**Kick-off: robot joint servo actuator module**

Our customers build robot arms and sell them under their own names. They want one ready joint to bolt between two links instead of designing their own. We expect 1,000 a year.

**Work to be done**
- Output torque 30 N m rated and 66 N m peak; top speed 246 deg/s.
- Carry 5 kg at up to 0.4 m from the axis, in any attitude.
- Survive a 100 N m tilting moment at the output when a link snags.
- Backlash below 1 arc minute.
- Report the true output angle at switch-on, without a homing move.
- With power off, hold 66 N m. A two-channel 24 V stop circuit must remove drive torque and hold the joint when either channel opens.

**What it fits**
- Output link: 62 mm pilot, sixteen M3 screws on a 54 mm circle at 18 degrees, with the four places at 90 degrees empty.
- Fixed link: 80 mm pilot, eight M3 screws on a 74 mm circle at 30 degrees. The four places at 90 degrees are relieved in the link and free for our use.
- Customers' covers take radial M2 screws: eight in the output rim, 5 mm from its face, and twelve round the fixed body.
- The arm's 8 mm harness passes through the middle.
- Supply 48 V DC, 230 W. The arm's supply clamps braking energy. Control is CANopen, chained from joint to joint.

**Limits**
- 90 mm diameter and 115 mm long, without mating plugs; 1.6 kg.
- Dry factory air, -10 to 45 °C. Grease must not reach the harness.

**Money**
- Production cost 600 euros. Tooling budget 15,000 euros for the whole joint.

Processes and suppliers are open. Please come back with a layout, the torque budget and an honest list of what still needs testing.

## Design

## What the arm asks of the joint

The payload needs 5 × 9.81 × 0.4 = 19.6 N m to hold level, so 30 N m covers it continuously. At 66 N m, 46 N m remains to accelerate it.

Three other loads shape the joint:
- 100 N m of tilting, which goes to the output bearing and the link screws.
- 66 N m held without power.
- A brake stop from full speed, when the moving arm's inertia drives the gear.

## Getting 30 N m inside 90 mm

| Option | Sized at the limits | Result |
|---|---|---|
| Direct drive | At 20 kPa of air-gap shear, a 50 mm rotor needs 30 / (π/2 × 0.05² × 20,000) = 0.38 m of length | Too long |
| Planetary, two stages of 10:1 | The sun must pass the harness and its tube, so about 20 mm; the ring is 9 times that, 180 mm | Too wide |
| Planetary, three stages of 4.7:1 | Ring of 74 mm before its wall; backlash of three stages | Tight, and poor backlash |
| Strain wave gear, size 17, 101:1 | Fits the 80 mm pilot; open middle | Chosen |

The bought hat-type set is rated 31 N m, with 70 N m repeated peak. Its flexspline is fixed and its circular spline turns.

With an assumed 62% efficiency through gear and seals, the motor must give 30 / (101 × 0.62) = 0.48 N m rated and 1.05 N m peak. A frameless 60 × 12 mm motor gives 0.48 and 1.2 N m. The rated point has no margin. Top speed is 41 × 101 = 4,140 rpm at the motor.

## One bearing for the tilting moment

Two ball bearings 15 mm apart would each see 100 / 0.015 = 6.7 kN. One crossed roller bearing with a 60 mm roller circle carries 124 N m in less length. Its outer ring is the 80 mm pilot, and its inner ring takes the output link's screws.

The fixed link's eight screws need the most clamp. A brake stop can put an estimated 125 N m through them; at a friction of 0.15 that is 125 / (0.037 × 8 × 0.15) = 2.8 kN each. Tilting adds 4 × 100 / (8 × 0.074) = 0.68 kN. Together that is 3.5 kN. We ask customers for class 12.9, about 4 kN in M3 before tightening scatter; the tightening, or a friction shim, is still to be worked out.

## A clear way for the harness

The diameters nest from the middle:
- An 8 mm harness runs in a 9 mm bore.
- The wire tube round it is 12 mm outside and turns with the output.
- The motor shaft has a 13.5 mm bore and a 17 mm tail.

The tube keeps the cables off a shaft at 4,140 rpm. It also brings the output angle to the rear, so one board reads both encoders. A motor encoder alone could not tell which of 101 turns it is in at switch-on. The two magnet rings nest, 43 mm and 28 mm outside, with gaps of 0.5 and 0.3 mm to their sensors.

A lip seal between shaft and tube, and another between shaft and adapter ring, hold back the gear's grease.

## Holding the rotor

The rotor has a 0.4 mm air gap, so its seats share close pilots. A 6803 in the brake seat is the fixed bearing and takes the gear's thrust both ways, an estimated 150 N in a stop. A retainer clamps its outer ring; a shoulder and snap ring hold its inner ring. The front 6802 slides in the wave generator under a 30 N wave spring. A 6801 steadies the wire tube's rear end, floating in an O-ring so that it does not bend the tube.

## The brake belongs on the fast side

At the output, two friction faces at 19 mm radius would need 66 / (2 × 0.35 × 0.019) = 5 kN of spring. On the motor shaft, 80 N is enough: 80 × 0.35 × (19.5 + 17.75) mm = 1.04 N m, or 105 N m at the output, and the gear's friction adds to that.

Four springs push an armature, which clamps a friction ring against a fixed plate. A coil pulls the armature back 0.2 mm. Spacers of 4.2 mm, less a 2 mm armature and a 2 mm lining, set that gap, so all three are finished to thickness.

A stop can put an estimated 125 N m through the gear. That is above its repeated peak but below the 143 N m it bears for a moment. A very heavy arm could bring it near 105 / 0.62 = 169 N m, so the permitted arm inertia must be worked out before release. A weaker brake would be kinder to the gear but would leave less reserve over 66 N m if the friction falls.

## Materials and processes at 1,000 a year

Die-casting tools for six bodies would exceed the tooling budget, and the bearing and pilot seats would still need turning. So the bodies are turned from bar and tube. Aluminium keeps the mass down; steel bodies would weigh nearly three times as much.

| Pieces | Material | Process | What it asks of the shape |
|---|---|---|---|
| Disc, adapter, housing, brake seat, sleeve, end plate, encoder carriers | 6061-T6 | Turn, then mill or drill; anodise | Related seats open to one chucking |
| Wire tube | 6061-T6 | Turn, hard anodise | Hard track for the seal |
| Motor shaft | 42CrMo4 | Turn, harden, grind | Stepped seats |
| Brake body | S235 | Turn, mill, nickel | Plain coil groove |
| Armature, brake plate | S235 | Laser, grind, phosphate | Flat outlines |
| Brake hub; bearing retainer | 301; 304 stainless | Laser, countersink the retainer, tumble | Flat outlines |
| Brake spacers; springs | 303 stainless; spring steel | Turn and grind as a set; coil | Equal lengths |
| Friction ring | Bakelite-bonded friction compound | Hot-press, face | Slots open to the bore |
| Boards | FR4 | Etch, place, reflow | One outline for both |

Gear, main bearing, motor, coil, magnet rings, seals and connectors are bought.

## Leads, heat and the stop circuit

Motor, thermistor and brake leads run back through a 13 × 7 mm way, which the 11.5 × 5 mm motor plug passes. None of them crosses the turning joint. Power, two CAN sockets, service and stop sockets open at the rear.

The power bridge heats a boss on the end plate through an 18 × 8 mm pad, squeezed to 1.4 mm: 0.0014 / (5 × 0.000144) = 1.9 K/W.

Each stop channel holds one of two relays in series. Together they feed the gate drivers and the brake coil, so either channel removes torque and lets the springs close. The 48 V stays on. The boards are drawn with sockets only; their circuits are still to be designed.

## Building and servicing it

1. Join main bearing, gear parts and adapter.
2. Build shaft, rear bearing and brake on the seat, in open view, and set the springs through holes in its web.
3. Lower that unit into the stator on guide rods, with film in the air gap. Screw it down and draw the film out of the front.
4. Fit the motor to the adapter, then the wave generator, and the output disc with its tube.
5. Set both magnet rings against a stepped gauge, lock them, stack the boards and close the rear.

Four rear screws release end plate and sleeve, which opens the boards and encoders for service.

## Check against the brief

| Target | Verdict |
|---|---|
| 30 N m rated | To be tested: 0.48 N m needed, 0.48 N m available; if short, a longer motor is needed |
| 66 N m peak | Gear met on paper, 70 N m; motor to be tested cold: 1.05 of 1.2 N m, short below 55% efficiency |
| 246 deg/s, 48 V, 230 W | To be tested under load: 30 N m takes 208 W at the motor's shaft, which leaves only 22 W for motor losses and electronics; 66 N m would take 457 W. The drive must limit speed wherever the joint would draw more than 230 W |
| 5 kg at 0.4 m | Met for torque, 19.6 N m; heating to be tested |
| 100 N m tilting | Bearing met on paper, 124 N m; clamp of the link screws not yet shown |
| Backlash below 1 arc minute | To be tested on the bought gear |
| Angle at switch-on | Output encoder provided; to be tested |
| Hold 66 N m unpowered | Met on paper, 105 N m; friction to be tested |
| Two-channel stop | To be tested; no safety certificate |
| Link and cover patterns | Places met: 16 M3 on 54 mm, 8 on 74 mm, 8 and 12 radial M2; the 62 mm pilot needs a closer fit than ±0.15 mm |
| 8 mm harness | Met: 9 mm bore |
| CANopen chain | Two sockets provided; to be tested |
| 90 × 115 mm | Met: 80 × 101.8 mm, over the power socket |
| 1.6 kg | Estimated 1.3 kg; to be weighed |
| -10 to 45 °C | To be tested |
| Grease kept from harness | Seals provided; to be tested |
| 1,000 a year | Served by bar turning and laser cutting |
| 600 euros; 15,000 euros of tooling | Not costed, quotes still needed; served by turned bodies, flat laser parts and bought gear and motor |

Weak spots and open points:
- A full-speed stop with a loaded arm can exceed the gear's repeated peak, so stops from speed must stay rare. The drive counts them: it sets a mark in lasting memory before each move and clears it only when the motor has brought the joint to rest, so a mark left over, after a power cut too, counts as one brake stop. At the gear maker's permitted number it refuses to move until a new gear has been fitted, because a broken one would let the arm fall. That number is still to be obtained, and the count and the lockout are still to be programmed and tested; the joint is not released before all of this is done.
- When wear opens the brake gap to 0.3 mm, the coil has only an estimated 83 N against 73 N of springs. The lining must be changed before then, or the coil made stronger.
- The magnetic field at the encoder sensors has to be measured before the board is ordered.
- The joint has no sealing class.
- There is no brake chopper, so it depends on the arm's supply clamp.

design.py (build123d, millimetres) builds the pieces and their assembly, and ends with product, the parts list, where each made piece names the folder of its shop programs. Its other words: bodies: what moves as one, the first standing still; joins: how the copies of a body hold; joints: a tree, each at 0 in the pose drawn; after: joints that move first; stops: copies that meet at the end of a range; couples: gears, screws, belts and cables; springs: their two ends; cables: drawn only; order: each copy with the way it comes from, and how far; show: about six seconds of the product at work; stands: false if it is held, hung or bolted down; mounted: what a wall, door or bench holds; part_of: the larger machine; yearly: how many are made in a year; spec: the ratings, loads, sizes and flows of such a product; drives: what moves each axis; tools: tool points with their payload; unit: two parts of one bought reducer or screw; tolerances: datums, sizes and fits that matter, by piece. Part 1 of 2:

FILE: design.py
"""Hollow-shaft servo joint: 48 V, CANopen, strain wave gear 101:1, holding brake, two encoders.

Every piece is built about the joint's axis, its z. Names that end in _Z are stations, from the output face to the rear.
"""

import math

from build123d import *


CLOCK = 11
EDGE, LEAD_IN = 0.3, 0.5  # broken edges; chamfers of pilots and seats
PILOT_PLAY = 0.01  # on diameters, as all plays: the pilots that centre the gear and the rotor
SLIP_PLAY, GLUE_PLAY, PRESS = 0.02, 0.04, 0.04
BEARING_PRESS = 0.01
PITCH = {2: 0.4, 2.5: 0.45, 3: 0.5, 4: 0.7}  # ISO coarse threads
CLEARANCE = {2: 2.4, 2.5: 2.9, 3: 3.4}
DRILL_POINT = 140


def around(count, first=0):
    return [first + k * 360 / count for k in range(count)]


# Output face, to the size 17 pattern: 16 of 20 places for M3
DISC_D, DISC_FLOOR_Z, DISC_END_Z = 62, 7.5, 10
BORE_D, BORE_MOUTH_D = 9, 12.5
OUTPUT_R, BOLT_HOLE_D = 27, 3.2
SPLINE_SCREW_ANGLES = around(4)  # under the disc, in the four free places
OUTPUT_ANGLES = [a for a in around(20) if a not in SPLINE_SCREW_ANGLES]
DISC_SCREW_ANGLES = around(4, 27) + around(4, 63)
DISC_COUNTERBORE_D, DISC_SCREW_Z = 4.6, 2.7  # the heads lie below the face that the link seats on
DISC_RADIAL_ANGLES, DISC_RADIAL_Z = around(8), 5
RADIAL_THREAD, RADIAL_DEPTH = 2, 4

# Fixed face, to the size 17 pattern: 12 places for M3
RING_D, RING_Z, FLANGE_Z, ADAPTER_Z, HOUSING_Z = 80, 13, 29, 32, 36
MOUNT_R, MOUNT_ANGLES, PROUD_SCREW_ANGLES = 37, around(12), around(4)
FLANGE_SCREW_ANGLES, ADAPTER_SCREW_ANGLES = around(4, 45), around(4, 15)
POCKET_W, POCKET_DEPTH = 6.35, 2.2
HOUSING_STEP_Z, HOUSING_RADIAL_Z, HOUSING_RADIAL_ANGLES = 48, 40.5, around(12, 15)

# Rear stack
BODY_D, GROOVE_D, GROOVE_W = 69, 66, 1
SEAT_Z, SEAT_STEP_Z, COVER_Z, END_Z = 60, 70, 96, 98.5

# Strain wave gear set, size 17, and its crossed roller bearing. Both toothed parts have a ground spigot in their ring of the bearing
RATIO = 101  # 200 teeth on the fixed flexspline, 202 on the circular spline
SPLINE_D, SPLINE_END_Z = 60, 14
SPLINE_BORE_D, SPLINE_SPIGOT_D, SPLINE_SCREW_Z = 43.7, 46, 10.2
FLEX_BORE_D, FLEX_WALL, FLEX_TEETH_D, FLEX_Z, DIAPHRAGM_T = 41.7, 0.3, 43.4, 8.3, 0.4
FLEX_SPIGOT_D, FLEX_SPIGOT_L, FLEX_PILOT_D, FLANGE_ORING_D = 62, 1.8, 60, 64
CAM_D, CAM_Z, CAM_BEARING_W, CAM_BALL_D, CAM_BALLS = 30, 8.6, 6.2, 4, 23
CAM_SCREW_R, CAM_SCREW_ANGLES, CAM_SCREW_Z = 9.9, around(6), 18.8
ROLLER_CIRCLE_D, ROLLER_Z, ROLLER_HALF, INNER_RING_D, INNER_RING_END_Z = 60, 23.5, 3, 59, 28.2
OUTPUT_SEAL_D, OUTPUT_SEAL_W, OUTPUT_SEAL_Z = 68, 5, 13.4
CORD, ORING_GROOVE_W, ORING_GROOVE_DEPTH = 1, 1.4, 0.78

# Ball bearings, sealed on both sides: bore, outside, width, station
FRONT_BEARING = (15, 24, 5, 9)  # 6802
REAR_BEARING = (17, 26, 5, 54.5)  # 6803
TUBE_BEARING = (12, 21, 5, 93.5)  # 6801

# The rear bearing is the fixed one, and takes the gear's thrust both ways: 80 N at peak torque, 150 N in a stop.
# A retainer clamps its outer ring in the brake seat; its inner ring is pressed on, between a shoulder and a snap ring
REAR_SHOULDER_Z = REAR_BEARING[3] + REAR_BEARING[2]
RETAINER_D, RETAINER_BORE_D, RETAINER_T, RETAINER_NIP = 37.5, 23, 1.9, 0.15  # the ring stands proud of its seat by the nip
RETAINER_SCREW_R, RETAINER_SCREW_ANGLES = 15.6, around(3, 90)
SNAP_RING, SNAP_GROOVE_W, SNAP_PLAY = (16.4, 19.9, 1.2), 1.3, 0.05  # SW 17: groove, outside, thickness
RETAINER_Z = REAR_BEARING[3] - RETAINER_T
SNAP_GROOVE_END_Z = REAR_SHOULDER_Z + SNAP_RING[2] + SNAP_PLAY

# The front bearing slides in the cam, where a wave spring preloads the pair with 30 N, at 820 MPa
WAVE_SPRING, SHIM = (19, 23.8, 1.6), (17, 23.9, 0.5)  # bore, outside, height; the shim seats the spring over the screws
WAVE_SPRING_Z = FRONT_BEARING[3] + FRONT_BEARING[2]
SHIM_Z = WAVE_SPRING_Z + WAVE_SPRING[2]

# Wire tube and motor shaft; a lip seal between them keeps the gear's grease from the brake
TUBE_COLLAR_D, TUBE_SEAT_Z, TUBE_END_Z = 17, 2.5, 99.7
SHAFT_D, SHAFT_BORE_D, SHAFT_Z, SHAFT_END_Z = 25, 13.5, 21.5, 78.4
SHAFT_SHOULDER_D, SHAFT_FLATS, CAM_THREAD_DEPTH = 19.5, 15.6, 6
BORE_SEAL_D, BORE_SEAL_W = 16, 3
TUBE_SEAT_D, TUBE_D = FRONT_BEARING[0] + BEARING_PRESS, TUBE_BEARING[0] - SLIP_PLAY
SHAFT_SEAT_D, SHAFT_TAIL_D = REAR_BEARING[0] + BEARING_PRESS, REAR_BEARING[0] - 2 * SLIP_PLAY  # the bearing slides over the tail to its seat
BORE_SEAL_FLOOR_Z = SHAFT_Z + LEAD_IN + BORE_SEAL_W

# Adapter ring, inside
ADAPTER_HUB_D, ADAPTER_HUB_Z, ADAPTER_FACE_Z, ADAPTER_FLOOR_Z = 37, 28.8, 30.1, 34
SHAFT_SEAL_D, SHAFT_SEAL_W, ADAPTER_RECESS_D, SPIGOT_L = 32, 4, 57, 2

# Frameless motor, 60 mm, 18 slots and 20 poles
STATOR_D, STATOR_BORE_D, STATOR_Z, STATOR_L, AIR_GAP = 60, 36, 39, 12, 0.4
SLOTS, TOOTH_W, STATOR_YOKE_D, END_TURN, WINDING_END_Z = 18, 3.4, 55, 2.8, 54.6
POLES, MAGNET_T, ROTOR_BORE_D, ROTOR_Z, ROTOR_L = 20, 2.5, 22, 38.5, 13

# Brake seat
SEAT_PILOT_D, SEAT_END_Z, SEAT_HUB_D = 56, 72.5, 37
REAR_SCREW_R, SEAT_SCREW_ANGLES, COVER_SCREW_ANGLES = 30.5, around(4, 67), around(4)
SEAT_THREAD_DEPTH, COVER_THREAD_DEPTH = 6.2, 5
DOWEL_D, DOWEL_L, DOWEL_DEPTH, DOWEL_HOLE_D, DOWEL_CLEARANCE_D = 2.5, 6, 3.5, 2.48, 2.6
SEAT_DOWEL, BRAKE_DOWEL = (30.5, 135), (24, 45)  # radius and angle
SEAT_HUB_Z, SEAT_WEB_Z = REAR_BEARING[3] + RETAINER_NIP, SEAT_Z - SPIGOT_L

# The way of the leads through housing, seat and brake is 13 x 7: the 11.5 x 5 motor plug passes it on its leads
LEAD_ANGLE, LEAD_WAY_W, LEAD_WAY_R, LEAD_WAY_OUTER_R, LEAD_WAY_CORNER = 310, 13, 22.4, 29.5, 2.1
LEAD_SLEEVE, LEAD_SLEEVE_WALL, LEAD_SLEEVE_Z, LEAD_SLEEVE_L = (10, 4.1), 0.4, 56.5, 28
BRAKE_LEAD_ACROSS, LEAD_TAB_PLAY = -2.9, 0.2
LEAD_R = LEAD_WAY_OUTER_R - GLUE_PLAY - LEAD_SLEEVE[1] / 2

# Spring-applied brake of 1 N m; the fixed plate's bore clears the hub's blades. Ground spacers, a ground armature and a faced lining hold the gap to 0.2 +- 0.04.
# At 90 C the coil pulls 115 N across 0.24 mm, and still 83 N against 73 N of springs when the lining has worn to a gap of 0.3
BRAKE_D, BRAKE_Z, BRAKE_FACE_Z, BRAKE_BORE_D, BRAKE_GAP = 54, 61, 70, 21, 0.2
COIL_BORE_D, COIL_D, COIL_Z, BRAKE_NOTCH_R = 29, 42, 63, 18
BRAKE_SCREW_R, BRAKE_SCREW_ANGLES, SPACER_D = 24.5, around(3, 15), 4.5
SPRING_R, SPRING_ANGLES, SPRING_POCKET_D, SPRING_Z, ADJUSTER_L, ADJUSTER_HOLE_D = 24, around(4), 4.2, 64.5, 4, 4.5
SPRING_D, SPRING_WIRE, SPRING_COILS, SPRING_FREE = 3.9, 0.7, 4, 6.8  # 20 N each
ARMATURE_D, ARMATURE_T, PLATE_BORE_D, PLATE_T, PLATE_LUG_D = 53, 2, 35, 1.6, 7
FRICTION_D, FRICTION_BORE_D, FRICTION_T, FRICTION_SLOT_W, FRICTION_SLOT_R = 43, 28, 2, 4.1, 17.8
HUB_D, HUB_T, HUB_GAP, BLADES, BLADE_W, BLADE_R, FORK_W, FORK_R = 22, 1.21, 0.6, 6, 3.9, 16.6, 1.3, 12
ARMATURE_Z = BRAKE_FACE_Z + BRAKE_GAP
FRICTION_Z = ARMATURE_Z + ARMATURE_T
PLATE_Z = FRICTION_Z + FRICTION_T
HUB_Z = FRICTION_Z + HUB_GAP
SPRING_FITTED = ARMATURE_Z - SPRING_Z

# Boards on their pillars; one pillar stands out of step, so that they fit one way only
PILLAR_R, PILLAR_ANGLES, PILLAR_AF, PILLAR_THREAD_DEPTH = 29.7, [22, 112, 202, 289], 4, 4.8
PILLAR_L, PILLAR_STUD_L, PILLAR_SOCKET_L, BOARD_SPACER_L = 13, 4, 6, 3
ENCODER_BOARD_T, DRIVE_BOARD_T, BOARD_GAP, BOARD_HOLE_D, BOARD_BORE_D = 1.0, 1.6, 0.6, 2.2, 14.6
BOARD_NOTCH_R, BOARD_NOTCH_W = 23.5, 11  # for the leads
LINK_NOTCH = (-17.5, -20.5)  # inner corner of the notch for the wires between the boards
ENCODER_BOARD_Z = SEAT_END_Z + PILLAR_L
DRIVE_BOARD_Z = ENCODER_BOARD_Z + ENCODER_BOARD_T + BOARD_SPACER_L
DRIVE_TOP_Z = DRIVE_BOARD_Z + DRIVE_BOARD_T

# Encoders: two magnet rings, one nested in the other. Each carrier slides on its shaft to set the sensor's gap, and is locked by two set screws
MOTOR_RING, OUTPUT_RING, MAGNET_RING_T = (31, 43), (16, 28), 1  # bore and outside
SENSOR_H, MOTOR_SENSOR_GAP, OUTPUT_SENSOR_GAP = 0.9, 0.5, 0.3  # the output's ring has the finer poles and stands closer
MOTOR_CARRIER_Z, MOTOR_CARRIER_HUB_D, MOTOR_CARRIER_RIM_Z, MOTOR_CARRIER_FLOOR_Z, MOTOR_CARRIER_CUP_D = 74.7, 32, 78.2, 78.8, 29.2
OUTPUT_CARRIER_Z, OUTPUT_CARRIER_TAIL_D = 79.5, 13.6  # its tail keeps the tube bearing in the end plate
CARRIER_SCREW_ANGLES, CARRIER_SCREW_L, MOTOR_CARRIER_SCREW_Z = [90, 180], 6, 76.9  # the first bears on a flat of the motor shaft
CARRIER_ACCESS_ANGLES, CARRIER_ACCESS_D = around(4), 2.2  # through the motor's carrier to the screws of the output's
MAGNET_RING_END_Z = ENCODER_BOARD_Z - SENSOR_H - MOTOR_SENSOR_GAP
MAGNET_RING_Z = MAGNET_RING_END_Z - MAGNET_RING_T
OUTPUT_RING_END_Z = ENCODER_BOARD_Z - SENSOR_H - OUTPUT_SENSOR_GAP
OUTPUT_RING_Z = OUTPUT_RING_END_Z - MAGNET_RING_T
OUTPUT_CARRIER_SCREW_Z = (OUTPUT_CARRIER_Z + MAGNET_RING_Z) / 2

# Sockets: width, depth, height; and x, y, turn on the board. Side-entry sockets open toward their -y.
# The upright ones reach the rear face, so that their plugs stand 2.4 mm and more proud of it
POWER_SOCKET, POWER_AT = (10.2, 5.2, 10.7), (-20.5, 1, 0)  # XT30
CAN_SOCKET, CAN_AT = (9.9, 5.75, 7), [(-19, -7.2, 0), (-16.2, -15.6, 0)]  # JST XH
SERVICE_SOCKET, SERVICE_AT = (12.4, 5.75, 7), (-2.4, -16.5, 0)  # JST XH
STOP_SOCKET, STOP_AT = (12.5, 6.4, 7.6), (-19.3, 13, 0)  # JST XA, which latches
MOTOR_SOCKET, MOTOR_AT = (11.5, 9, 5), (18.7, -2.8, 0)  # MR30
PAIR_SOCKET, THERMISTOR_AT = (4, 4.25, 2.9), (8.2, -15.5, 90)  # JST SH
BRAKE_SOCKET, BRAKE_AT = (5.75, 4.05, 4.25), (3.4, -23.5, 90)  # JST GH
LINK_SOCKET, LINK_AT = (6, 4.25, 2.9), (-9.5, -24.4, -90)  # JST SH, on both boards
SOCKET_WALL, PLUG_OUT, MOTOR_PLUG_OUT = 0.5, 2, 7
POWER_PITCH, POWER_HOLE_D = 5, 2.7
MOTOR_PITCH, MOTOR_PIN_D, MOTOR_LEG_D, MOTOR_LEG_OFF, MOTOR_HOLE_D = 3.5, 2, 1.5, 8.7, 1.9

# Rear sleeve and end plate, inside
RIB_D, RIB_BLEND, RIB_END_Z, COVER_SEAM = 6, 4.2, 94.5, 0.1
COVER_HUB_D, COVER_HUB_END_Z, COVER_POCKET_D, COVER_FLOOR_Z, COVER_BORE_D = 25, 100, 62.8, 97, 17
HEAT_BOSS_D, HEAT_BOSS_ANGLES = 54, (40, 104)
PAD, PAD_AT, TRANSISTOR_H = (18, 8), (6, 18.4), 1  # the 2 mm pad is squeezed to 1.4 on the bridge
TIE_R, TIE_ANGLES, TIE_DEPTH = 22, [58, 86], 2.5  # two M2 threads for the clamp of the arm's harness
WINDOW_GAP, WINDOW_CORNER = 0.7, 1.3
WINDOWS = [(POWER_SOCKET, POWER_AT), *[(CAN_SOCKET, at) for at in CAN_AT], (SERVICE_SOCKET, SERVICE_AT), (STOP_SOCKET, STOP_AT)]

# The tube bearing floats in an O-ring, so that it steadies the tube and does not bend it against the main bearing
TUBE_BEARING_FLOAT, TUBE_BEARING_END_PLAY, CUSHION_GROOVE_D, CUSHION_GROOVE_W = 0.3, 0.5, 22.6, 1.3
CUSHION_Z = TUBE_BEARING[3] + TUBE_BEARING[2] / 2


def polar(r, angle):
    return r * math.cos(math.radians(angle)), r * math.sin(math.radians(angle))


def profile(*corners):
    """A closed turned profile as (diameter, z) points. A third number chamfers that corner."""
    points = []
    for k, (d, z, *size) in enumerate(corners):
        if not size:
            points.append((d, z))
            continue
        for other in (corners[k - 1], corners[(k + 1) % len(corners)]):
            share = size[0] / math.hypot((other[0] - d) / 2, other[1] - z)
            points.append((d + (other[0] - d) * share, z + (other[1] - z) * share))
    return points


# Turned profiles, from the front face outward, back along the outside and forward through the bore
DISC = profile(
    (BORE_MOUTH_D, 0), (DISC_D, 0, LEAD_IN), (DISC_D, DISC_END_Z, 0.2), (SPLINE_D, DISC_END_Z, EDGE), (SPLINE_D, DISC_FLOOR_Z),
    (FRONT_BEARING[0], DISC_FLOOR_Z, LEAD_IN), (FRONT_BEARING[0], TUBE_SEAT_Z), (BORE_D, TUBE_SEAT_Z), (BORE_D, (BORE_MOUTH_D - BORE_D) / 2))
TUBE = profile(
    (BORE_D, TUBE_SEAT_Z + 0.2, EDGE), (FRONT_BEARING[0] + PRESS, TUBE_SEAT_Z + 0.2, LEAD_IN), (FRONT_BEARING[0] + PRESS, DISC_FLOOR_Z),
    (TUBE_COLLAR_D, DISC_FLOOR_Z), (TUBE_COLLAR_D, FRONT_BEARING[3]), (TUBE_SEAT_D, FRONT_BEARING[3]),
    (TUBE_SEAT_D, WAVE_SPRING_Z, LEAD_IN), (TUBE_D, WAVE_SPRING_Z), (TUBE_D, TUBE_END_Z - 1), (TUBE_D - 1, TUBE_END_Z), (BORE_D, TUBE_END_Z, LEAD_IN))
SHAFT = profile(
    (BORE_SEAL_D, SHAFT_Z, EDGE), (SHAFT_D - 1, SHAFT_Z), (SHAFT_D, SHAFT_Z + 0.9), (SHAFT_D, ROTOR_Z, EDGE),
    (ROTOR_BORE_D - GLUE_PLAY, ROTOR_Z), (ROTOR_BORE_D - GLUE_PLAY, ROTOR_Z + ROTOR_L + 1, LEAD_IN), (SHAFT_SHOULDER_D, ROTOR_Z + ROTOR_L + 1),
    (SHAFT_SHOULDER_D, REAR_BEARING[3]), (SHAFT_SEAT_D, REAR_BEARING[3]), (SHAFT_SEAT_D, REAR_SHOULDER_Z), (SHAFT_TAIL_D, REAR_SHOULDER_Z + LEAD_IN),
    (SHAFT_TAIL_D, SHAFT_END_Z, LEAD_IN), (SHAFT_BORE_D, SHAFT_END_Z, EDGE), (SHAFT_BORE_D, BORE_SEAL_FLOOR_Z), (BORE_SEAL_D, BORE_SEAL_FLOOR_Z))
ADAPTER = profile(
    (SHAFT_D + 2, ADAPTER_HUB_Z), (ADAPTER_HUB_D, ADAPTER_HUB_Z, LEAD_IN), (ADAPTER_HUB_D, ADAPTER_FACE_Z),
    (FLEX_PILOT_D - PILOT_PLAY, ADAPTER_FACE_Z, EDGE), (FLEX_PILOT_D - PILOT_PLAY, ADAPTER_Z), (RING_D, ADAPTER_Z, 0.2), (RING_D, HOUSING_Z, 0.2),
    (STATOR_D - PILOT_PLAY, HOUSING_Z), (STATOR_D - PILOT_PLAY, HOUSING_Z + SPIGOT_L, 0.4), (ADAPTER_RECESS_D, HOUSING_Z + SPIGOT_L, EDGE),
    (ADAPTER_RECESS_D, ADAPTER_FLOOR_Z), (SHAFT_SEAL_D, ADAPTER_FLOOR_Z, LEAD_IN), (SHAFT_SEAL_D, ADAPTER_FLOOR_Z - SHAFT_SEAL_W), (SHAFT_D + 2, ADAPTER_FLOOR_Z - SHAFT_SEAL_W))
HOUSING = profile(
    (STATOR_D, HOUSING_Z, LEAD_IN), (RING_D, HOUSING_Z, LEAD_IN), (RING_D, HOUSING_STEP_Z, EDGE), (BODY_D, HOUSING_STEP_Z),
    (BODY_D, SEAT_Z - GROOVE_W, EDGE), (GROOVE_D, SEAT_Z - GROOVE_W), (GROOVE_D, SEAT_Z), (SEAT_PILOT_D, SEAT_Z, LEAD_IN),
    (SEAT_PILOT_D, STATOR_Z + STATOR_L), (STATOR_D, STATOR_Z + STATOR_L))
SEAT = profile(
    (REAR_BEARING[1], SEAT_HUB_Z, EDGE), (SEAT_HUB_D, SEAT_HUB_Z, EDGE), (SEAT_HUB_D, SEAT_WEB_Z), (SEAT_PILOT_D - PILOT_PLAY, SEAT_WEB_Z, EDGE), (SEAT_PILOT_D - PILOT_PLAY, SEAT_Z),
    (BODY_D, SEAT_Z, EDGE), (BODY_D, SEAT_STEP_Z, EDGE), (GROOVE_D - SLIP_PLAY, SEAT_STEP_Z), (GROOVE_D - SLIP_PLAY, SEAT_END_Z, EDGE),
    (BRAKE_D, SEAT_END_Z, LEAD_IN), (BRAKE_D, BRAKE_Z), (RETAINER_BORE_D, BRAKE_Z, EDGE), (RETAINER_BORE_D, REAR_SHOULDER_Z), (REAR_BEARING[1], REAR_SHOULDER_Z))
BRAKE_BODY = profile(
    (BRAKE_BORE_D, BRAKE_Z, EDGE), (BRAKE_D - 3 * SLIP_PLAY, BRAKE_Z, LEAD_IN), (BRAKE_D - 3 * SLIP_PLAY, BRAKE_FACE_Z, 0.2), (BRAKE_BORE_D, BRAKE_FACE_Z, EDGE))
SPACER = profile((CLEARANCE[2.5] - 0.2, 0), (SPACER_D, 0), (SPACER_D, PLATE_Z - BRAKE_FACE_Z, 0.2), (CLEARANCE[2.5] - 0.2, PLATE_Z - BRAKE_FACE_Z))
MOTOR_CARRIER = profile(
    (SHAFT_TAIL_D + SLIP_PLAY, MOTOR_CARRIER_Z, EDGE), (MOTOR_CARRIER_HUB_D, MOTOR_CARRIER_Z, EDGE), (MOTOR_CARRIER_HUB_D, MOTOR_CARRIER_RIM_Z),
    (MOTOR_RING[1], MOTOR_CARRIER_RIM_Z, EDGE), (MOTOR_RING[1], MAGNET_RING_Z), (MOTOR_RING[0] - GLUE_PLAY, MAGNET_RING_Z),
    (MOTOR_RING[0] - GLUE_PLAY, MAGNET_RING_END_Z, EDGE), (MOTOR_CARRIER_CUP_D, MAGNET_RING_END_Z),
    (MOTOR_CARRIER_CUP_D, MOTOR_CARRIER_FLOOR_Z), (SHAFT_TAIL_D + SLIP_PLAY, MOTOR_CARRIER_FLOOR_Z))
OUTPUT_CARRIER = profile(
    (TUBE_D + SLIP_PLAY, OUTPUT_CARRIER_Z, EDGE), (OUTPUT_RING[1], OUTPUT_CARRIER_Z, 0.2), (OUTPUT_RING[1], OUTPUT_RING_Z),
    (OUTPUT_RING[0] - GLUE_PLAY, OUTPUT_RING_Z), (OUTPUT_RING[0] - GLUE_PLAY, OUTPUT_RING_END_Z + EDGE, EDGE), (OUTPUT_CARRIER_TAIL_D, OUTPUT_RING_END_Z + EDGE),
    (OUTPUT_CARRIER_TAIL_D, TUBE_BEARING[3] - TUBE_BEARING_END_PLAY, 0.2), (TUBE_D + SLIP_PLAY, TUBE_BEARING[3] - TUBE_BEARING_END_PLAY, 0.2))
SLEEVE = profile(
    (GROOVE_D, SEAT_STEP_Z + GROOVE_W, EDGE), (BODY_D, SEAT_STEP_Z + GROOVE_W, EDGE), (BODY_D, COVER_Z - COVER_SEAM, 0.2), (GROOVE_D, COVER_Z - COVER_SEAM, EDGE),
    (GROOVE_D, RIB_END_Z), (2 * REAR_SCREW_R - RIB_D, RIB_END_Z), (2 * REAR_SCREW_R - RIB_D, SEAT_END_Z), (GROOVE_D, SEAT_END_Z))
CUSHION_BORE_D, CUSHION_FLOOR_Z = TUBE_BEARING[1] + TUBE_BEARING_FLOAT, TUBE_BEARING[3] + TUBE_BEARING[2] + TUBE_BEARING_END_PLAY
END_PLATE = profile(
    (CUSHION_BORE_D, TUBE_BEARING[3], LEAD_IN), (HEAT_BOSS_D, TUBE_BEARING[3], EDGE), (HEAT_BOSS_D, RIB_END_Z), (GROOVE_D - SLIP_PLAY, RIB_END_Z, EDGE),
    (GROOVE_D - SLIP_PLAY, COVER_Z), (BODY_D, COVER_Z, 0.2), (BODY_D, END_Z, LEAD_IN), (COVER_HUB_D, END_Z), (COVER_HUB_D, COVER_HUB_END_Z, EDGE),
    (COVER_BORE_D, COVER_HUB_END_Z, EDGE), (COVER_BORE_D, CUSHION_FLOOR_Z), (CUSHION_BORE_D, CUSHION_FLOOR_Z))


# Sketches and hole shapes


def section(points):
    with BuildSketch(Plane.XZ) as half:
        Polygon(*[(d / 2, z) for d, z in points], align=None)
    return half.sketch


def ring(bore, outside, z0, z1):
    return section([(bore, z0), (outside, z0), (outside, z1), (bore, z1)])


def point_length(d):
    return d / 2 / math.tan(math.radians(DRILL_POINT / 2))


def core_d(thread):
    return thread - PITCH[thread]


def core_depth(thread, depth):
    return depth + 3 * PITCH[thread]


def blind_hole(d, depth):
    """A drilled hole with its point, from z = 0 down."""
    with BuildPart() as hole:
        revolve(section([(0, 1), (d, 1), (d, -depth), (0, -depth - point_length(d))]), Axis.Z)
    return hole.part


def tapped_hole(thread, depth):
    """A blind thread in its deeper core hole, from z = 0 down."""
    core, floor = core_d(thread), core_depth(thread, depth)
    with BuildPart() as hole:
        revolve(section([(0, 1), (thread, 1), (thread, -depth), (core, -depth), (core, -floor), (0, -floor - point_length(core))]), Axis.Z)
    return hole.part


def from_rear(r, angles, z):
    """Places on a bolt circle that look to the rear."""
    return [Rot(0, 0, a) * Pos(r, 0, z) for a in angles]


def from_front(r, angles, z):
    return [place * Rot(180, 0, 0) for place in from_rear(r, angles, z)]


def from_outside(d, angles, z):
    return [place * Rot(0, 90, 0) for place in from_rear(d / 2, angles, z)]


def sink_d(thread):
    """ISO 10642 head."""
    return 2.24 * thread


def corners_on(sketch, d):
    """The corners where notches or lugs meet the circle d."""
    return [v for v in sketch.vertices() if abs(math.hypot(v.X, v.Y) - d / 2) < 0.01 and abs(v.Y) > 0.01]


def edge_pockets(angles):
    with BuildSketch() as pockets:
        with Locations(*from_rear(MOUNT_R + POCKET_W / 2, angles, 0)):
            SlotCenterToCenter(POCKET_W, POCKET_W)
    return pockets.sketch


def lead_notch(inner_r, corner, width=LEAD_WAY_W, length=20):
    """The notch that lets the leads pass, open to the outside."""
    with BuildSketch() as notch:
        with Locations(*from_rear(inner_r, [LEAD_ANGLE], 0)):
            RectangleRounded(length, width, corner, align=(Align.MIN, Align.CENTER))
    return notch.sketch


def lead_way(less=0.0):
    """The window in housing and seat, less a play all round."""
    return lead_notch(LEAD_WAY_R + less, LEAD_WAY_CORNER - less, LEAD_WAY_W - 2 * less, LEAD_WAY_OUTER_R - LEAD_WAY_R - 2 * less)


def lead_sleeve_section(less=0.0):
    with BuildSketch() as slot:
        with Locations(*from_rear(LEAD_R, [LEAD_ANGLE], 0)):
            SlotOverall(LEAD_SLEEVE[0] - 2 * less, LEAD_SLEEVE[1] - 2 * less, rotation=90)
    return slot.sketch


def sleeve_room(gap=0.0, d=GROOVE_D):
    """The room between a wall and the four screw ribs, less a gap all round."""
    with BuildSketch() as room:
        Circle(d / 2 - gap)
        with Locations(*[polar(REAR_SCREW_R, a) for a in COVER_SCREW_ANGLES]):
            Circle(RIB_D / 2 + gap, mode=Mode.SUBTRACT)
        fillet(corners_on(room, d - 2 * gap), RIB_BLEND - gap)
    return room.sketch


def cover_pocket():
    """Room for the drive's parts, round the bearing hub and the heat boss."""
    with BuildSketch() as pocket:
        add(sleeve_room(d=COVER_POCKET_D))
        Circle(COVER_HUB_D / 2, mode=Mode.SUBTRACT)
        Polygon((0, 0), *[polar(BODY_D, a) for a in HEAT_BOSS_ANGLES], align=None, mode=Mode.SUBTRACT)
        on_boss = lambda v: any(abs(math.degrees(math.atan2(v.Y, v.X)) - a) < 0.01 for a in HEAT_BOSS_ANGLES)
        fillet([v for v in pocket.vertices() if on_boss(v)], RIB_BLEND)
    return pocket.sketch


def cover_windows():
    with BuildSketch() as windows:
        for (w, depth, _), (x, y, turn) in WINDOWS:
            with Locations((x, y)):
                RectangleRounded(w + 2 * WINDOW_GAP, depth + 2 * WINDOW_GAP, WINDOW_CORNER, rotation=turn)
    return windows.sketch


def armature_outline():
    with BuildSketch() as plate:
        Circle(ARMATURE_D / 2)
        with Locations(*from_rear(BRAKE_SCREW_R + SPACER_D / 2, BRAKE_SCREW_ANGLES, 0)):
            SlotCenterToCenter(SPACER_D, SPACER_D + 0.25, mode=Mode.SUBTRACT)
        add(lead_notch(LEAD_WAY_R, 1), mode=Mode.SUBTRACT)
        fillet(corners_on(plate, ARMATURE_D), 0.5)
        Circle(BRAKE_BORE_D / 2, mode=Mode.SUBTRACT)
    return plate.sketch


def brake_plate_outline():
    with BuildSketch() as plate:
        Circle(BRAKE_D / 2)
        with Locations(*[polar(BRAKE_SCREW_R, a) for a in BRAKE_SCREW_ANGLES]):
            Circle(PLATE_LUG_D / 2)
        add(lead_notch(LEAD_WAY_R, 1), mode=Mode.SUBTRACT)
        fillet(corners_on(plate, BRAKE_D), 1)
        Circle(PLATE_BORE_D / 2, mode=Mode.SUBTRACT)
        with Locations(*[polar(BRAKE_SCREW_R, a) for a in BRAKE_SCREW_ANGLES]):
            Circle(CLEARANCE[2.5] / 2, mode=Mode.SUBTRACT)
    return plate.sketch


def friction_ring_outline():
    with BuildSketch() as lining:
        Circle(FRICTION_D / 2)
        Circle(FRICTION_BORE_D / 2, mode=Mode.SUBTRACT)
        with PolarLocations(0, BLADES):
            RectangleRounded(FRICTION_SLOT_R, FRICTION_SLOT_W, 1, align=(Align.MIN, Align.CENTER), mode=Mode.SUBTRACT)
    return lining.sketch


def brake_hub_outline():
    with BuildSketch() as bore:
        Circle(SHAFT_TAIL_D / 2 + 0.08)
        Rectangle(HUB_D, SHAFT_FLATS + 0.12, mode=Mode.INTERSECT)
    with BuildSketch() as hub:
        Circle(HUB_D / 2)
        with PolarLocations(0, BLADES):
            RectangleRounded(BLADE_R, BLADE_W, 0.5, align=(Align.MIN, Align.CENTER))
        fillet(corners_on(hub, HUB_D), 0.8)
        with PolarLocations(BLADE_R, BLADES):
            SlotOverall(2 * (BLADE_R - FORK_R), FORK_W, mode=Mode.SUBTRACT)
        add(bore.sketch, mode=Mode.SUBTRACT)
    return hub.sketch


def retainer_outline():
    with BuildSketch() as plate:
        Circle(RETAINER_D / 2)
        Circle(RETAINER_BORE_D / 2, mode=Mode.SUBTRACT)
    return plate.sketch


def board_outline():
    with BuildSketch() as board:
        add(sleeve_room(BOARD_GAP))
        add(lead_notch(BOARD_NOTCH_R, 1, BOARD_NOTCH_W), mode=Mode.SUBTRACT)
        with Locations(LINK_NOTCH):
            RectangleRounded(15, 15, 1, align=Align.MAX, mode=Mode.SUBTRACT)
        Circle(BOARD_BORE_D / 2, mode=Mode.SUBTRACT)
    return board.sketch


# Made pieces


def make_output_disc():
    with BuildPart() as disc:
        revolve(section(DISC), Axis.Z)
        with Locations(*from_front(OUTPUT_R, OUTPUT_ANGLES, 0)):
            Hole(BOLT_HOLE_D / 2, DISC_END_Z)
        with Locations(*from_front(OUTPUT_R, DISC_SCREW_ANGLES, 0)):
            CounterBoreHole(CLEARANCE[2.5] / 2, DISC_COUNTERBORE_D / 2, DISC_SCREW_Z, DISC_END_Z)
        with Locations(*from_outside(DISC_D, DISC_RADIAL_ANGLES, DISC_RADIAL_Z)):
            add(tapped_hole(RADIAL_THREAD, RADIAL_DEPTH), mode=Mode.SUBTRACT)
    return disc.part


def make_wire_tube():
    """Shields the arm's cables from the motor shaft, and brings the output angle to the rear."""
    with BuildPart() as tube:
        revolve(section(TUBE), Axis.Z)
    return tube.part


def make_motor_shaft():
    with BuildPart() as shaft:
        revolve(section(SHAFT), Axis.Z)
        with Locations(*from_front(CAM_SCREW_R, CAM_SCREW_ANGLES, SHAFT_Z)):
            add(tapped_hole(2, CAM_THREAD_DEPTH), mode=Mode.SUBTRACT)
        revolve(ring(SNAP_RING[0], SHAFT_SHOULDER_D, SNAP_GROOVE_END_Z - SNAP_GROOVE_W, SNAP_GROOVE_END_Z), Axis.Z, mode=Mode.SUBTRACT)
        with BuildSketch(Plane.XY.offset(HUB_Z)):  # two flats drive the brake hub
            with PolarLocations(SHAFT_FLATS / 2, 2, 90):
                Rectangle(5, SHAFT_D, align=(Align.MIN, Align.CENTER))
        extrude(amount=SHAFT_END_Z - HUB_Z, mode=Mode.SUBTRACT)
    return shaft.part


def make_adapter_ring():
    with BuildPart() as adapter:
        revolve(section(ADAPTER), Axis.Z)
        extrude(Pos(0, 0, ADAPTER_Z) * edge_pockets(FLANGE_SCREW_ANGLES), POCKET_DEPTH, mode=Mode.SUBTRACT)
        extrude(Pos(0, 0, HOUSING_Z) * edge_pockets(ADAPTER_SCREW_ANGLES), -POCKET_DEPTH, mode=Mode.SUBTRACT)
        with Locations(*from_rear(MOUNT_R, MOUNT_ANGLES + ADAPTER_SCREW_ANGLES, HOUSING_Z)):
            Hole(CLEARANCE[3] / 2)
    return adapter.part


def make_motor_housing():
    with BuildPart() as housing:
        revolve(section(HOUSING), Axis.Z)
        with Locations(*from_front(MOUNT_R, MOUNT_ANGLES, HOUSING_Z)):  # M3 through
            Hole(3 / 2)
        with Locations(*from_outside(RING_D, HOUSING_RADIAL_ANGLES, HOUSING_RADIAL_Z)):
            add(tapped_hole(RADIAL_THREAD, RADIAL_DEPTH), mode=Mode.SUBTRACT)
        with Locations(*from_rear(REAR_SCREW_R, SEAT_SCREW_ANGLES, SEAT_Z)):
            add(tapped_hole(2.5, SEAT_THREAD_DEPTH), mode=Mode.SUBTRACT)
        with Locations((*polar(*SEAT_DOWEL), SEAT_Z)):
            add(blind_hole(DOWEL_HOLE_D, DOWEL_DEPTH + 1), mode=Mode.SUBTRACT)
        extrude(Pos(0, 0, SEAT_Z) * lead_way(), STATOR_Z + STATOR_L - SEAT_Z, mode=Mode.SUBTRACT)  # it also keys the stator, by the tab of its leads
    return housing.part


def make_brake_seat():
    """Carries the rotor's fixed bearing in its hub, and the brake behind it."""
    with BuildPart() as seat:
        revolve(section(SEAT), Axis.Z)
        with Locations(*from_rear(REAR_SCREW_R, SEAT_SCREW_ANGLES, SEAT_END_Z)):
            Hole(CLEARANCE[2.5] / 2)
        with Locations(*from_rear(REAR_SCREW_R, COVER_SCREW_ANGLES, SEAT_END_Z)):
            add(tapped_hole(2.5, COVER_THREAD_DEPTH), mode=Mode.SUBTRACT)
        with Locations(*from_rear(PILLAR_R, PILLAR_ANGLES, SEAT_END_Z)):
            add(tapped_hole(2, PILLAR_THREAD_DEPTH), mode=Mode.SUBTRACT)
        with Locations(*from_front(BRAKE_SCREW_R, BRAKE_SCREW_ANGLES, SEAT_WEB_Z)):
            CounterSinkHole(CLEARANCE[2.5] / 2, sink_d(2.5) / 2, BRAKE_Z - SEAT_WEB_Z, 90)
        with Locations(*from_front(SPRING_R, SPRING_ANGLES, SEAT_WEB_Z)):  # a key reaches the adjusting screws
            Hole(ADJUSTER_HOLE_D / 2)
        with Locations(*from_front(RETAINER_SCREW_R, RETAINER_SCREW_ANGLES, SEAT_HUB_Z)):  # M2 through
            Hole(2 / 2)
        with Locations(*from_front(SEAT_DOWEL[0], SEAT_DOWEL[1:], SEAT_Z)):
            add(blind_hole(DOWEL_CLEARANCE_D, DOWEL_DEPTH), mode=Mode.SUBTRACT)
        with Locations((*polar(*BRAKE_DOWEL), BRAKE_Z)):
            Hole(DOWEL_CLEARANCE_D / 2)
        extrude(Pos(0, 0, SEAT_WEB_Z) * lead_way(), SEAT_END_Z - SEAT_WEB_Z, mode=Mode.SUBTRACT)
    return seat.part


def make_bearing_retainer():
    with BuildPart() as retainer:
        extrude(retainer_outline(), RETAINER_T)
        with Locations(*from_front(RETAINER_SCREW_R, RETAINER_SCREW_ANGLES, 0)):
            CounterSinkHole(CLEARANCE[2] / 2, sink_d(2) / 2, counter_sink_angle=90)
    return retainer.part


def make_brake_body():
    """The brake's magnet yoke."""
    with BuildPart() as body:
        revolve(section(BRAKE_BODY), Axis.Z)
        revolve(ring(COIL_BORE_D, COIL_D, COIL_Z, BRAKE_FACE_Z), Axis.Z, mode=Mode.SUBTRACT)
        extrude(Pos(0, 0, BRAKE_Z) * lead_notch(BRAKE_NOTCH_R, LEAD_WAY_CORNER), BRAKE_FACE_Z - BRAKE_Z, mode=Mode.SUBTRACT)
        with Locations(*from_rear(SPRING_R, SPRING_ANGLES, BRAKE_FACE_Z)):  # spring pockets, M4 behind them
            CounterBoreHole(4 / 2, SPRING_POCKET_D / 2, BRAKE_FACE_Z - SPRING_Z)
        with Locations(*from_rear(BRAKE_SCREW_R, BRAKE_SCREW_ANGLES, BRAKE_FACE_Z)):  # M2.5 through, a screw from each side
            Hole(2.5 / 2)
        with Locations(*from_front(BRAKE_DOWEL[0], BRAKE_DOWEL[1:], BRAKE_Z)):
            add(blind_hole(DOWEL_HOLE_D, DOWEL_DEPTH + 1), mode=Mode.SUBTRACT)
    return body.part


def make_brake_armature():
    with BuildPart() as armature:
        extrude(armature_outline(), ARMATURE_T)
    return armature.part


def make_brake_plate():
    with BuildPart() as plate:
        extrude(brake_plate_outline(), PLATE_T)
    return plate.part


def make_friction_ring():
    with BuildPart() as lining:
        extrude(friction_ring_outline(), FRICTION_T)
    return lining.part


def make_brake_hub():
    """Six forked blades drive the friction ring and take the shock of a stop."""
    with BuildPart() as hub:
        extrude(brake_hub_outline(), HUB_T)
    return hub.part


def make_brake_spacer():
    with BuildPart() as spacer:
        revolve(section(SPACER), Axis.Z)
    return spacer.part


def make_brake_spring():
    with BuildPart() as spring:
        revolve(ring(SPRING_D - 2 * SPRING_WIRE, SPRING_D, 0, SPRING_FITTED), Axis.Z)
    return spring.part


def make_motor_ring_carrier():
    with BuildPart() as carrier:
        revolve(section(MOTOR_CARRIER), Axis.Z)
        with Locations(*from_outside(MOTOR_CARRIER_HUB_D, CARRIER_SCREW_ANGLES, MOTOR_CARRIER_SCREW_Z)):  # M2 into the bore
            Hole(2 / 2, MOTOR_CARRIER_HUB_D / 2)
        with Locations(*from_outside(MOTOR_RING[1], CARRIER_ACCESS_ANGLES, OUTPUT_CARRIER_SCREW_Z)):
            Hole(CARRIER_ACCESS_D / 2, MOTOR_RING[0] / 2)
    return carrier.part


def make_output_ring_carrier():
    with BuildPart() as carrier:
        revolve(section(OUTPUT_CARRIER), Axis.Z)
        with Locations(*from_outside(OUTPUT_RING[1], CARRIER_SCREW_ANGLES, OUTPUT_CARRIER_SCREW_Z)):  # M2 into the bore
            Hole(2 / 2, OUTPUT_RING[1] / 2)
    return carrier.part


def make_rear_sleeve():
    with BuildPart() as sleeve:
        revolve(section(SLEEVE), Axis.Z)
        extrude(Pos(0, 0, SEAT_END_Z) * sleeve_room(), RIB_END_Z - SEAT_END_Z, mode=Mode.SUBTRACT)
        with Locations(*from_rear(REAR_SCREW_R, COVER_SCREW_ANGLES, RIB_END_Z)):
            Hole(CLEARANCE[2.5] / 2)
    return sleeve.part


def make_end_plate():
    with BuildPart() as plate:
        revolve(section(END_PLATE), Axis.Z)
        revolve(ring(TUBE_BEARING[1], CUSHION_GROOVE_D, CUSHION_Z - CUSHION_GROOVE_W / 2, CUSHION_Z + CUSHION_GROOVE_W / 2), Axis.Z, mode=Mode.SUBTRACT)
        extrude(Pos(0, 0, TUBE_BEARING[3]) * cover_pocket(), COVER_FLOOR_Z - TUBE_BEARING[3], mode=Mode.SUBTRACT)
        extrude(Pos(0, 0, TUBE_BEARING[3]) * cover_windows(), END_Z - TUBE_BEARING[3], mode=Mode.SUBTRACT)
        with Locations(*from_rear(REAR_SCREW_R, COVER_SCREW_ANGLES, END_Z)):
            CounterSinkHole(CLEARANCE[2.5] / 2, sink_d(2.5) / 2, counter_sink_angle=90)
        with Locations(*from_rear(TIE_R, TIE_ANGLES, END_Z)):
            add(tapped_hole(2, TIE_DEPTH), mode=Mode.SUBTRACT)
    return plate.part


def bare_board(thickness):
    with BuildPart() as board:
        extrude(board_outline(), thickness)
        with Locations(*from_rear(PILLAR_R, PILLAR_ANGLES, thickness)):
            Hole(BOARD_HOLE_D / 2)
    return board.part


def make_encoder_board():
    return bare_board(ENCODER_BOARD_T)


def make_drive_board():
    with BuildPart() as board:
        add(bare_board(DRIVE_BOARD_T))
        with Locations((*POWER_AT[:2], DRIVE_BOARD_T)):
            with GridLocations(POWER_PITCH, 0, 2, 1):
                Hole(POWER_HOLE_D / 2)
        with Locations((MOTOR_AT[0], MOTOR_AT[1] + MOTOR_LEG_OFF, DRIVE_BOARD_T)):
            with GridLocations(MOTOR_PITCH, 0, 3, 1):
                Hole(MOTOR_HOLE_D / 2)
    return board.part


# Bought units


def roller_track(play):
    """The square track of the crossed rollers."""
    half = ROLLER_HALF - play
    return section([(ROLLER_CIRCLE_D - 2 * half, ROLLER_Z), (ROLLER_CIRCLE_D, ROLLER_Z - half), (ROLLER_CIRCLE_D + 2 * half, ROLLER_Z), (ROLLER_CIRCLE_D, ROLLER_Z + half)])


def oring_groove(bore, z0, z1):
    return ring(bore, bore + 2 * ORING_GROOVE_W, z0, z1)


def make_main_bearing_outer():
    seal_floor, bore, recess_floor = OUTPUT_SEAL_Z + OUTPUT_SEAL_W, ROLLER_CIRCLE_D + 1, FLANGE_Z - FLEX_SPIGOT_L - 0.2
    with BuildPart() as outer:
        revolve(section(profile(
            (OUTPUT_SEAL_D, RING_Z, EDGE), (RING_D, RING_Z, LEAD_IN), (RING_D, FLANGE_Z, 0.4), (FLEX_SPIGOT_D, FLANGE_Z, EDGE), (FLEX_SPIGOT_D, recess_floor),
            (bore, recess_floor), (bore, seal_floor), (OUTPUT_SEAL_D, seal_floor))), Axis.Z)
        revolve(roller_track(0), Axis.Z, mode=Mode.SUBTRACT)
        revolve(oring_groove(FLANGE_ORING_D, FLANGE_Z - ORING_GROOVE_DEPTH, FLANGE_Z), Axis.Z, mode=Mode.SUBTRACT)
        with Locations(*from_front(MOUNT_R, MOUNT_ANGLES, RING_Z)):
            Hole(BOLT_HOLE_D / 2)
        with Locations(*from_rear(MOUNT_R, FLANGE_SCREW_ANGLES + ADAPTER_SCREW_ANGLES, FLANGE_Z)):
            add(tapped_hole(3, 8), mode=Mode.SUBTRACT)
    return outer.part


def make_main_bearing_inner():
    """The inner ring with its set of rollers."""
    with BuildPart() as inner:
        revolve(section(profile((SPLINE_SPIGOT_D, SPLINE_END_Z), (INNER_RING_D, SPLINE_END_Z, LEAD_IN), (INNER_RING_D, INNER_RING_END_Z, EDGE), (SPLINE_SPIGOT_D, INNER_RING_END_Z, 1))), Axis.Z)
        revolve(roller_track(0.03), Axis.Z)
        revolve(oring_groove(SPLINE_SPIGOT_D, SPLINE_END_Z, SPLINE_END_Z + ORING_GROOVE_DEPTH), Axis.Z, mode=Mode.SUBTRACT)
        with Locations(*from_front(OUTPUT_R, OUTPUT_ANGLES, SPLINE_END_Z)):
            Hole(3 / 2, 7)
        with Locations(*from_front(OUTPUT_R, SPLINE_SCREW_ANGLES, SPLINE_END_Z)):
            Hole(2.5 / 2, 7)
    return inner.part


def make_circular_spline():
    outside, spigot, end = SPLINE_D - PILOT_PLAY, SPLINE_SPIGOT_D - PILOT_PLAY, SPLINE_END_Z + SPIGOT_L
    with BuildPart() as spline:
        revolve(section(profile((SPLINE_BORE_D, DISC_FLOOR_Z, EDGE), (outside, DISC_FLOOR_Z, 0.4), (outside, SPLINE_END_Z, 0.2), (spigot, SPLINE_END_Z), (spigot, end, EDGE), (SPLINE_BORE_D, end, EDGE))), Axis.Z)
        revolve(oring_groove(SPLINE_SPIGOT_D - 0.2, DISC_FLOOR_Z, DISC_FLOOR_Z + ORING_GROOVE_DEPTH), Axis.Z, mode=Mode.SUBTRACT)
        with Locations(*from_front(OUTPUT_R, OUTPUT_ANGLES, DISC_FLOOR_Z)):
            Hole(CLEARANCE[3] / 2)
        with Locations(*from_front(OUTPUT_R, DISC_SCREW_ANGLES, DISC_FLOOR_Z)):
            Hole(2.5 / 2)
        with Locations(*from_front(OUTPUT_R, SPLINE_SCREW_ANGLES, DISC_FLOOR_Z)):
            CounterBoreHole(CLEARANCE[2.5] / 2, 2.4, SPLINE_SCREW_Z - DISC_FLOOR_Z)
    return spline.part


def make_flexspline():
    """Hat type: toothed band, thin tube, diaphragm and clamping flange, with a spigot for the main bearing and a bore for the adapter."""
    tube, band_end, back = FLEX_BORE_D + 2 * FLEX_WALL, SPLINE_END_Z + 1.5, FLANGE_Z + DIAPHRAGM_T
    spigot, spigot_z = FLEX_SPIGOT_D - PILOT_PLAY, FLANGE_Z - FLEX_SPIGOT_L
    with BuildPart() as flexspline:
        revolve(section(profile(
            (FLEX_BORE_D, FLEX_Z), (FLEX_TEETH_D, FLEX_Z, EDGE), (FLEX_TEETH_D, band_end), (tube, band_end + 1), (tube, FLANGE_Z, 0.8),
            (FLEX_PILOT_D, FLANGE_Z), (FLEX_PILOT_D, spigot_z), (spigot, spigot_z, EDGE), (spigot, FLANGE_Z),
            (RING_D, FLANGE_Z, EDGE), (RING_D, ADAPTER_Z, 0.2), (FLEX_PILOT_D, ADAPTER_Z, EDGE), (FLEX_PILOT_D, back), (FLEX_BORE_D, back, 1))), Axis.Z)
        revolve(oring_groove(FLANGE_ORING_D, ADAPTER_Z - ORING_GROOVE_DEPTH, ADAPTER_Z), Axis.Z, mode=Mode.SUBTRACT)
        with Locations(*from_rear(MOUNT_R, MOUNT_ANGLES + FLANGE_SCREW_ANGLES + ADAPTER_SCREW_ANGLES, ADAPTER_Z)):
            Hole(CLEARANCE[3] / 2)
    return flexspline.part

def make_wave_generator():
    seat, floor = FRONT_BEARING[1] + PILOT_PLAY, SHIM_Z + SHIM[2]
    outside, race_end, end = FLEX_BORE_D - 0.06, CAM_Z + CAM_BEARING_W, SHAFT_Z + SPIGOT_L
    with BuildPart() as generator:
        revolve(section(profile(
            (seat, CAM_Z, EDGE), (CAM_D + 2, CAM_Z), (CAM_D + 2, race_end), (CAM_D - 1, race_end), (CAM_D - 1, end, EDGE), (SHAFT_D + PILOT_PLAY, end, EDGE), (SHAFT_D + PILOT_PLAY, SHAFT_Z),
            (SHAFT_BORE_D, SHAFT_Z), (SHAFT_BORE_D, floor), (seat, floor))), Axis.Z)
        with Locations(*from_front(CAM_SCREW_R, CAM_SCREW_ANGLES, floor)):
            CounterBoreHole(CLEARANCE[2] / 2, 2, CAM_SCREW_Z - floor, SHAFT_Z - floor)
        with Locations(*from_rear((CAM_D + outside) / 4, around(CAM_BALLS), CAM_Z + CAM_BEARING_W / 2)):
            Sphere(CAM_BALL_D / 2)
        revolve(section(profile((outside - 2, CAM_Z), (outside, CAM_Z, EDGE), (outside, race_end, EDGE), (outside - 2, race_end))), Axis.Z)
    return generator.part


def lip_seal(shaft, outside, width):
    """A radial shaft seal with its back at z = 0 and its lip toward +z."""
    wall = min(0.8, (outside - shaft) / 8)
    with BuildPart() as seal:
        revolve(section(profile(
            (shaft + 2.5 * wall, 0), (outside, 0), (outside, width, EDGE), (outside - 2 * wall, width), (outside - 2 * wall, 0.9), (shaft + 4.25 * wall, 0.9),
            (shaft + 3 * wall, width - 0.5), (shaft + wall, width - 0.5), (shaft - 0.3, width - 1.2), (shaft + 2.5 * wall, 0.9))), Axis.Z)
    return seal.part


def make_snap_ring():
    with BuildPart() as clip:
        revolve(ring(*SNAP_RING[:2], 0, SNAP_RING[2]), Axis.Z, revolution_arc=340)
    return clip.part


def oring(bore):
    with BuildPart() as cord:
        Torus((bore + CORD) / 2, CORD / 2)
    return cord.part


def bearing_rings(bore, outside, width, _):
    """Inner ring with its raceway, and outer ring with the ring of balls and the seals."""
    split, land, ball = bore + 0.32 * (outside - bore), outside - 0.3 * (outside - bore), 0.28 * (outside - bore)
    with BuildPart() as inner:
        revolve(section(profile((bore, 0, EDGE), (split, 0), (split, width), (bore, width, EDGE))), Axis.Z)
        with Locations((0, 0, width / 2)):
            Torus((bore + outside) / 4, ball / 2 + 0.02, mode=Mode.SUBTRACT)
    with BuildPart() as outer:
        revolve(section(profile((split + 0.1, EDGE), (land, EDGE), (land, 0), (outside, 0, EDGE), (outside, width, EDGE), (land, width), (land, width - EDGE), (split + 0.1, width - EDGE))), Axis.Z)
        with Locations((0, 0, width / 2)):
            Torus((bore + outside) / 4, ball / 2)
    return inner.part, outer.part


def plain_ring(bore, outside, z0, z1):
    with BuildPart() as part:
        revolve(ring(bore, outside, z0, z1), Axis.Z)
    return part.part


def make_stator_core():
    with BuildPart() as core:
        with BuildSketch(Plane.XY.offset(STATOR_Z)):
            Circle(STATOR_BORE_D / 2 + 1)
            with PolarLocations(STATOR_BORE_D / 2, SLOTS, 180 / SLOTS):  # slot mouths between the tooth tips
                Rectangle(4, 1.4, mode=Mode.SUBTRACT)
            with PolarLocations(0, SLOTS):
                Rectangle(STATOR_YOKE_D / 2 + 1, TOOTH_W, align=(Align.MIN, Align.CENTER))
            Circle(STATOR_BORE_D / 2, mode=Mode.SUBTRACT)
        extrude(amount=STATOR_L)
        revolve(ring(STATOR_YOKE_D, STATOR_D - GLUE_PLAY, STATOR_Z, STATOR_Z + STATOR_L), Axis.Z)
    return core.part


def make_stator_winding():
    """A coil on each tooth, and the ring that connects them, holds the thermistor and has a tab for the leads."""
    inner, outer = STATOR_BORE_D / 2 + 1.6, STATOR_YOKE_D / 2 - 0.5
    with BuildPart() as coil:
        with BuildSketch(Plane.YZ.offset(inner)):
            with Locations((0, STATOR_Z + STATOR_L / 2)):
                RectangleRounded(TOOTH_W + 3.2, STATOR_L + 2 * END_TURN, 2.2)
                Rectangle(TOOTH_W, STATOR_L, mode=Mode.SUBTRACT)
        extrude(amount=outer - inner)
    with BuildPart() as winding:
        with PolarLocations(0, SLOTS):
            add(coil.part)
        revolve(ring(2 * inner + 3, 2 * outer - 1, WINDING_END_Z - 1, WINDING_END_Z), Axis.Z)
        extrude(Pos(0, 0, WINDING_END_Z) * lead_way(LEAD_TAB_PLAY), -1)
    return winding.part


def make_motor_rotor():
    outside = STATOR_BORE_D - 2 * AIR_GAP
    with BuildPart() as rotor:
        revolve(section(profile((ROTOR_BORE_D, ROTOR_Z, LEAD_IN), (outside, ROTOR_Z), (outside, ROTOR_Z + ROTOR_L), (ROTOR_BORE_D, ROTOR_Z + ROTOR_L, EDGE))), Axis.Z)
        with BuildSketch(Plane.XY.offset(ROTOR_Z)):  # gaps between the magnets
            with PolarLocations(outside / 2, POLES):
                Rectangle(2 * MAGNET_T, 0.8)
        extrude(amount=ROTOR_L, mode=Mode.SUBTRACT)
    return rotor.part


def make_lead_sleeve():
    """Flattened sleeving that keeps the leads off the armature and the encoder. It is slit from end to end, and wraps round leads that have their plugs on."""
    with BuildPart() as sleeve:
        extrude(Pos(0, 0, LEAD_SLEEVE_Z) * lead_sleeve_section(), LEAD_SLEEVE_L)
        extrude(Pos(0, 0, LEAD_SLEEVE_Z) * lead_sleeve_section(LEAD_SLEEVE_WALL), LEAD_SLEEVE_L, mode=Mode.SUBTRACT)
        with Locations(Rot(0, 0, LEAD_ANGLE) * Pos(LEAD_R - LEAD_SLEEVE[1] / 2, BRAKE_LEAD_ACROSS, LEAD_SLEEVE_Z + LEAD_SLEEVE_L / 2)):
            Box(2, 1, LEAD_SLEEVE_L, mode=Mode.SUBTRACT)
    return sleeve.part


def make_pillar():
    """M2 hexagon pillar standing on z = 0, its stud below."""
    with BuildPart() as post:
        with BuildSketch():
            RegularPolygon(PILLAR_AF / 2, 6, major_radius=False, rotation=30)
        extrude(amount=PILLAR_L)
        Cylinder(1, PILLAR_STUD_L, align=(Align.CENTER, Align.CENTER, Align.MAX))
        with Locations((0, 0, PILLAR_L)):
            Hole(1, PILLAR_SOCKET_L)
    return post.part


# Sockets and plugs have their makers' outer sizes


def top_socket(w, depth, h, pins, pitch, pin_d):
    """An upright socket on z = 0, with a key in one corner."""
    on_floor = (Align.CENTER, Align.CENTER, Align.MIN)
    with BuildPart() as socket:
        Box(w, depth, h, align=on_floor)
        with Locations((0, 0, 2)):
            Box(w - 2 * SOCKET_WALL, depth - 2 * SOCKET_WALL, h, align=on_floor, mode=Mode.SUBTRACT)
            with GridLocations(pitch, 0, pins, 1):
                Cylinder(pin_d / 2, h - 3, align=on_floor)
            with Locations((w / 2 - SOCKET_WALL - 0.4, depth / 2 - SOCKET_WALL - 0.4)):
                Box(0.8, 0.8, h - 2, align=on_floor)
    return socket.part


def side_socket(w, depth, h, catch=True):
    """A side-entry socket on z = 0, open toward -y, with a key rib and a window for the plug's catch."""
    with BuildPart() as socket:
        Box(w, depth, h, align=(Align.CENTER, Align.CENTER, Align.MIN))
        with Locations((0, -1, h / 2)):
            Box(w - 2 * SOCKET_WALL, depth, h - 2 * SOCKET_WALL, mode=Mode.SUBTRACT)
        with Locations((w / 2 - SOCKET_WALL - 0.2, 0, SOCKET_WALL + 0.2)):
            Box(0.4, depth, 0.4)
        if catch:
            with Locations((0, 1.4 - depth / 2, h)):
                Box(1.4, 1.2, 2 * SOCKET_WALL, mode=Mode.SUBTRACT)
    return socket.part


def side_plug(w, depth, h, out, catch=True):
    """The plug of that socket, as it sits in it."""
    with BuildPart() as plug:
        with Locations((0, -depth / 2, h / 2)):
            Box(w - 2 * SOCKET_WALL - 0.04, depth - 1, h - 2 * SOCKET_WALL - 0.04, align=(Align.CENTER, Align.MIN, Align.CENTER))
            Box(w - SOCKET_WALL, out, h - 0.2, align=(Align.CENTER, Align.MAX, Align.CENTER))
        with Locations((w / 2 - SOCKET_WALL - 0.2, 0, SOCKET_WALL + 0.2)):
            Box(0.5, depth, 0.5, mode=Mode.SUBTRACT)
        if catch:
            with BuildSketch(Plane.YZ):
                with Locations((0.85 - depth / 2, h - SOCKET_WALL - 0.02)):
                    Polygon((0, 0), (1.1, 0), (0, 0.35), align=None)
            extrude(amount=0.6, both=True)
    return plug.part


def motor_contacts(d, y):
    with BuildSketch(Plane.XZ.offset(-y)) as contacts:
        with Locations((0, MOTOR_SOCKET[2] / 2)):
            with GridLocations(MOTOR_PITCH, 0, 3, 1):
                Circle(d / 2)
    return contacts.sketch
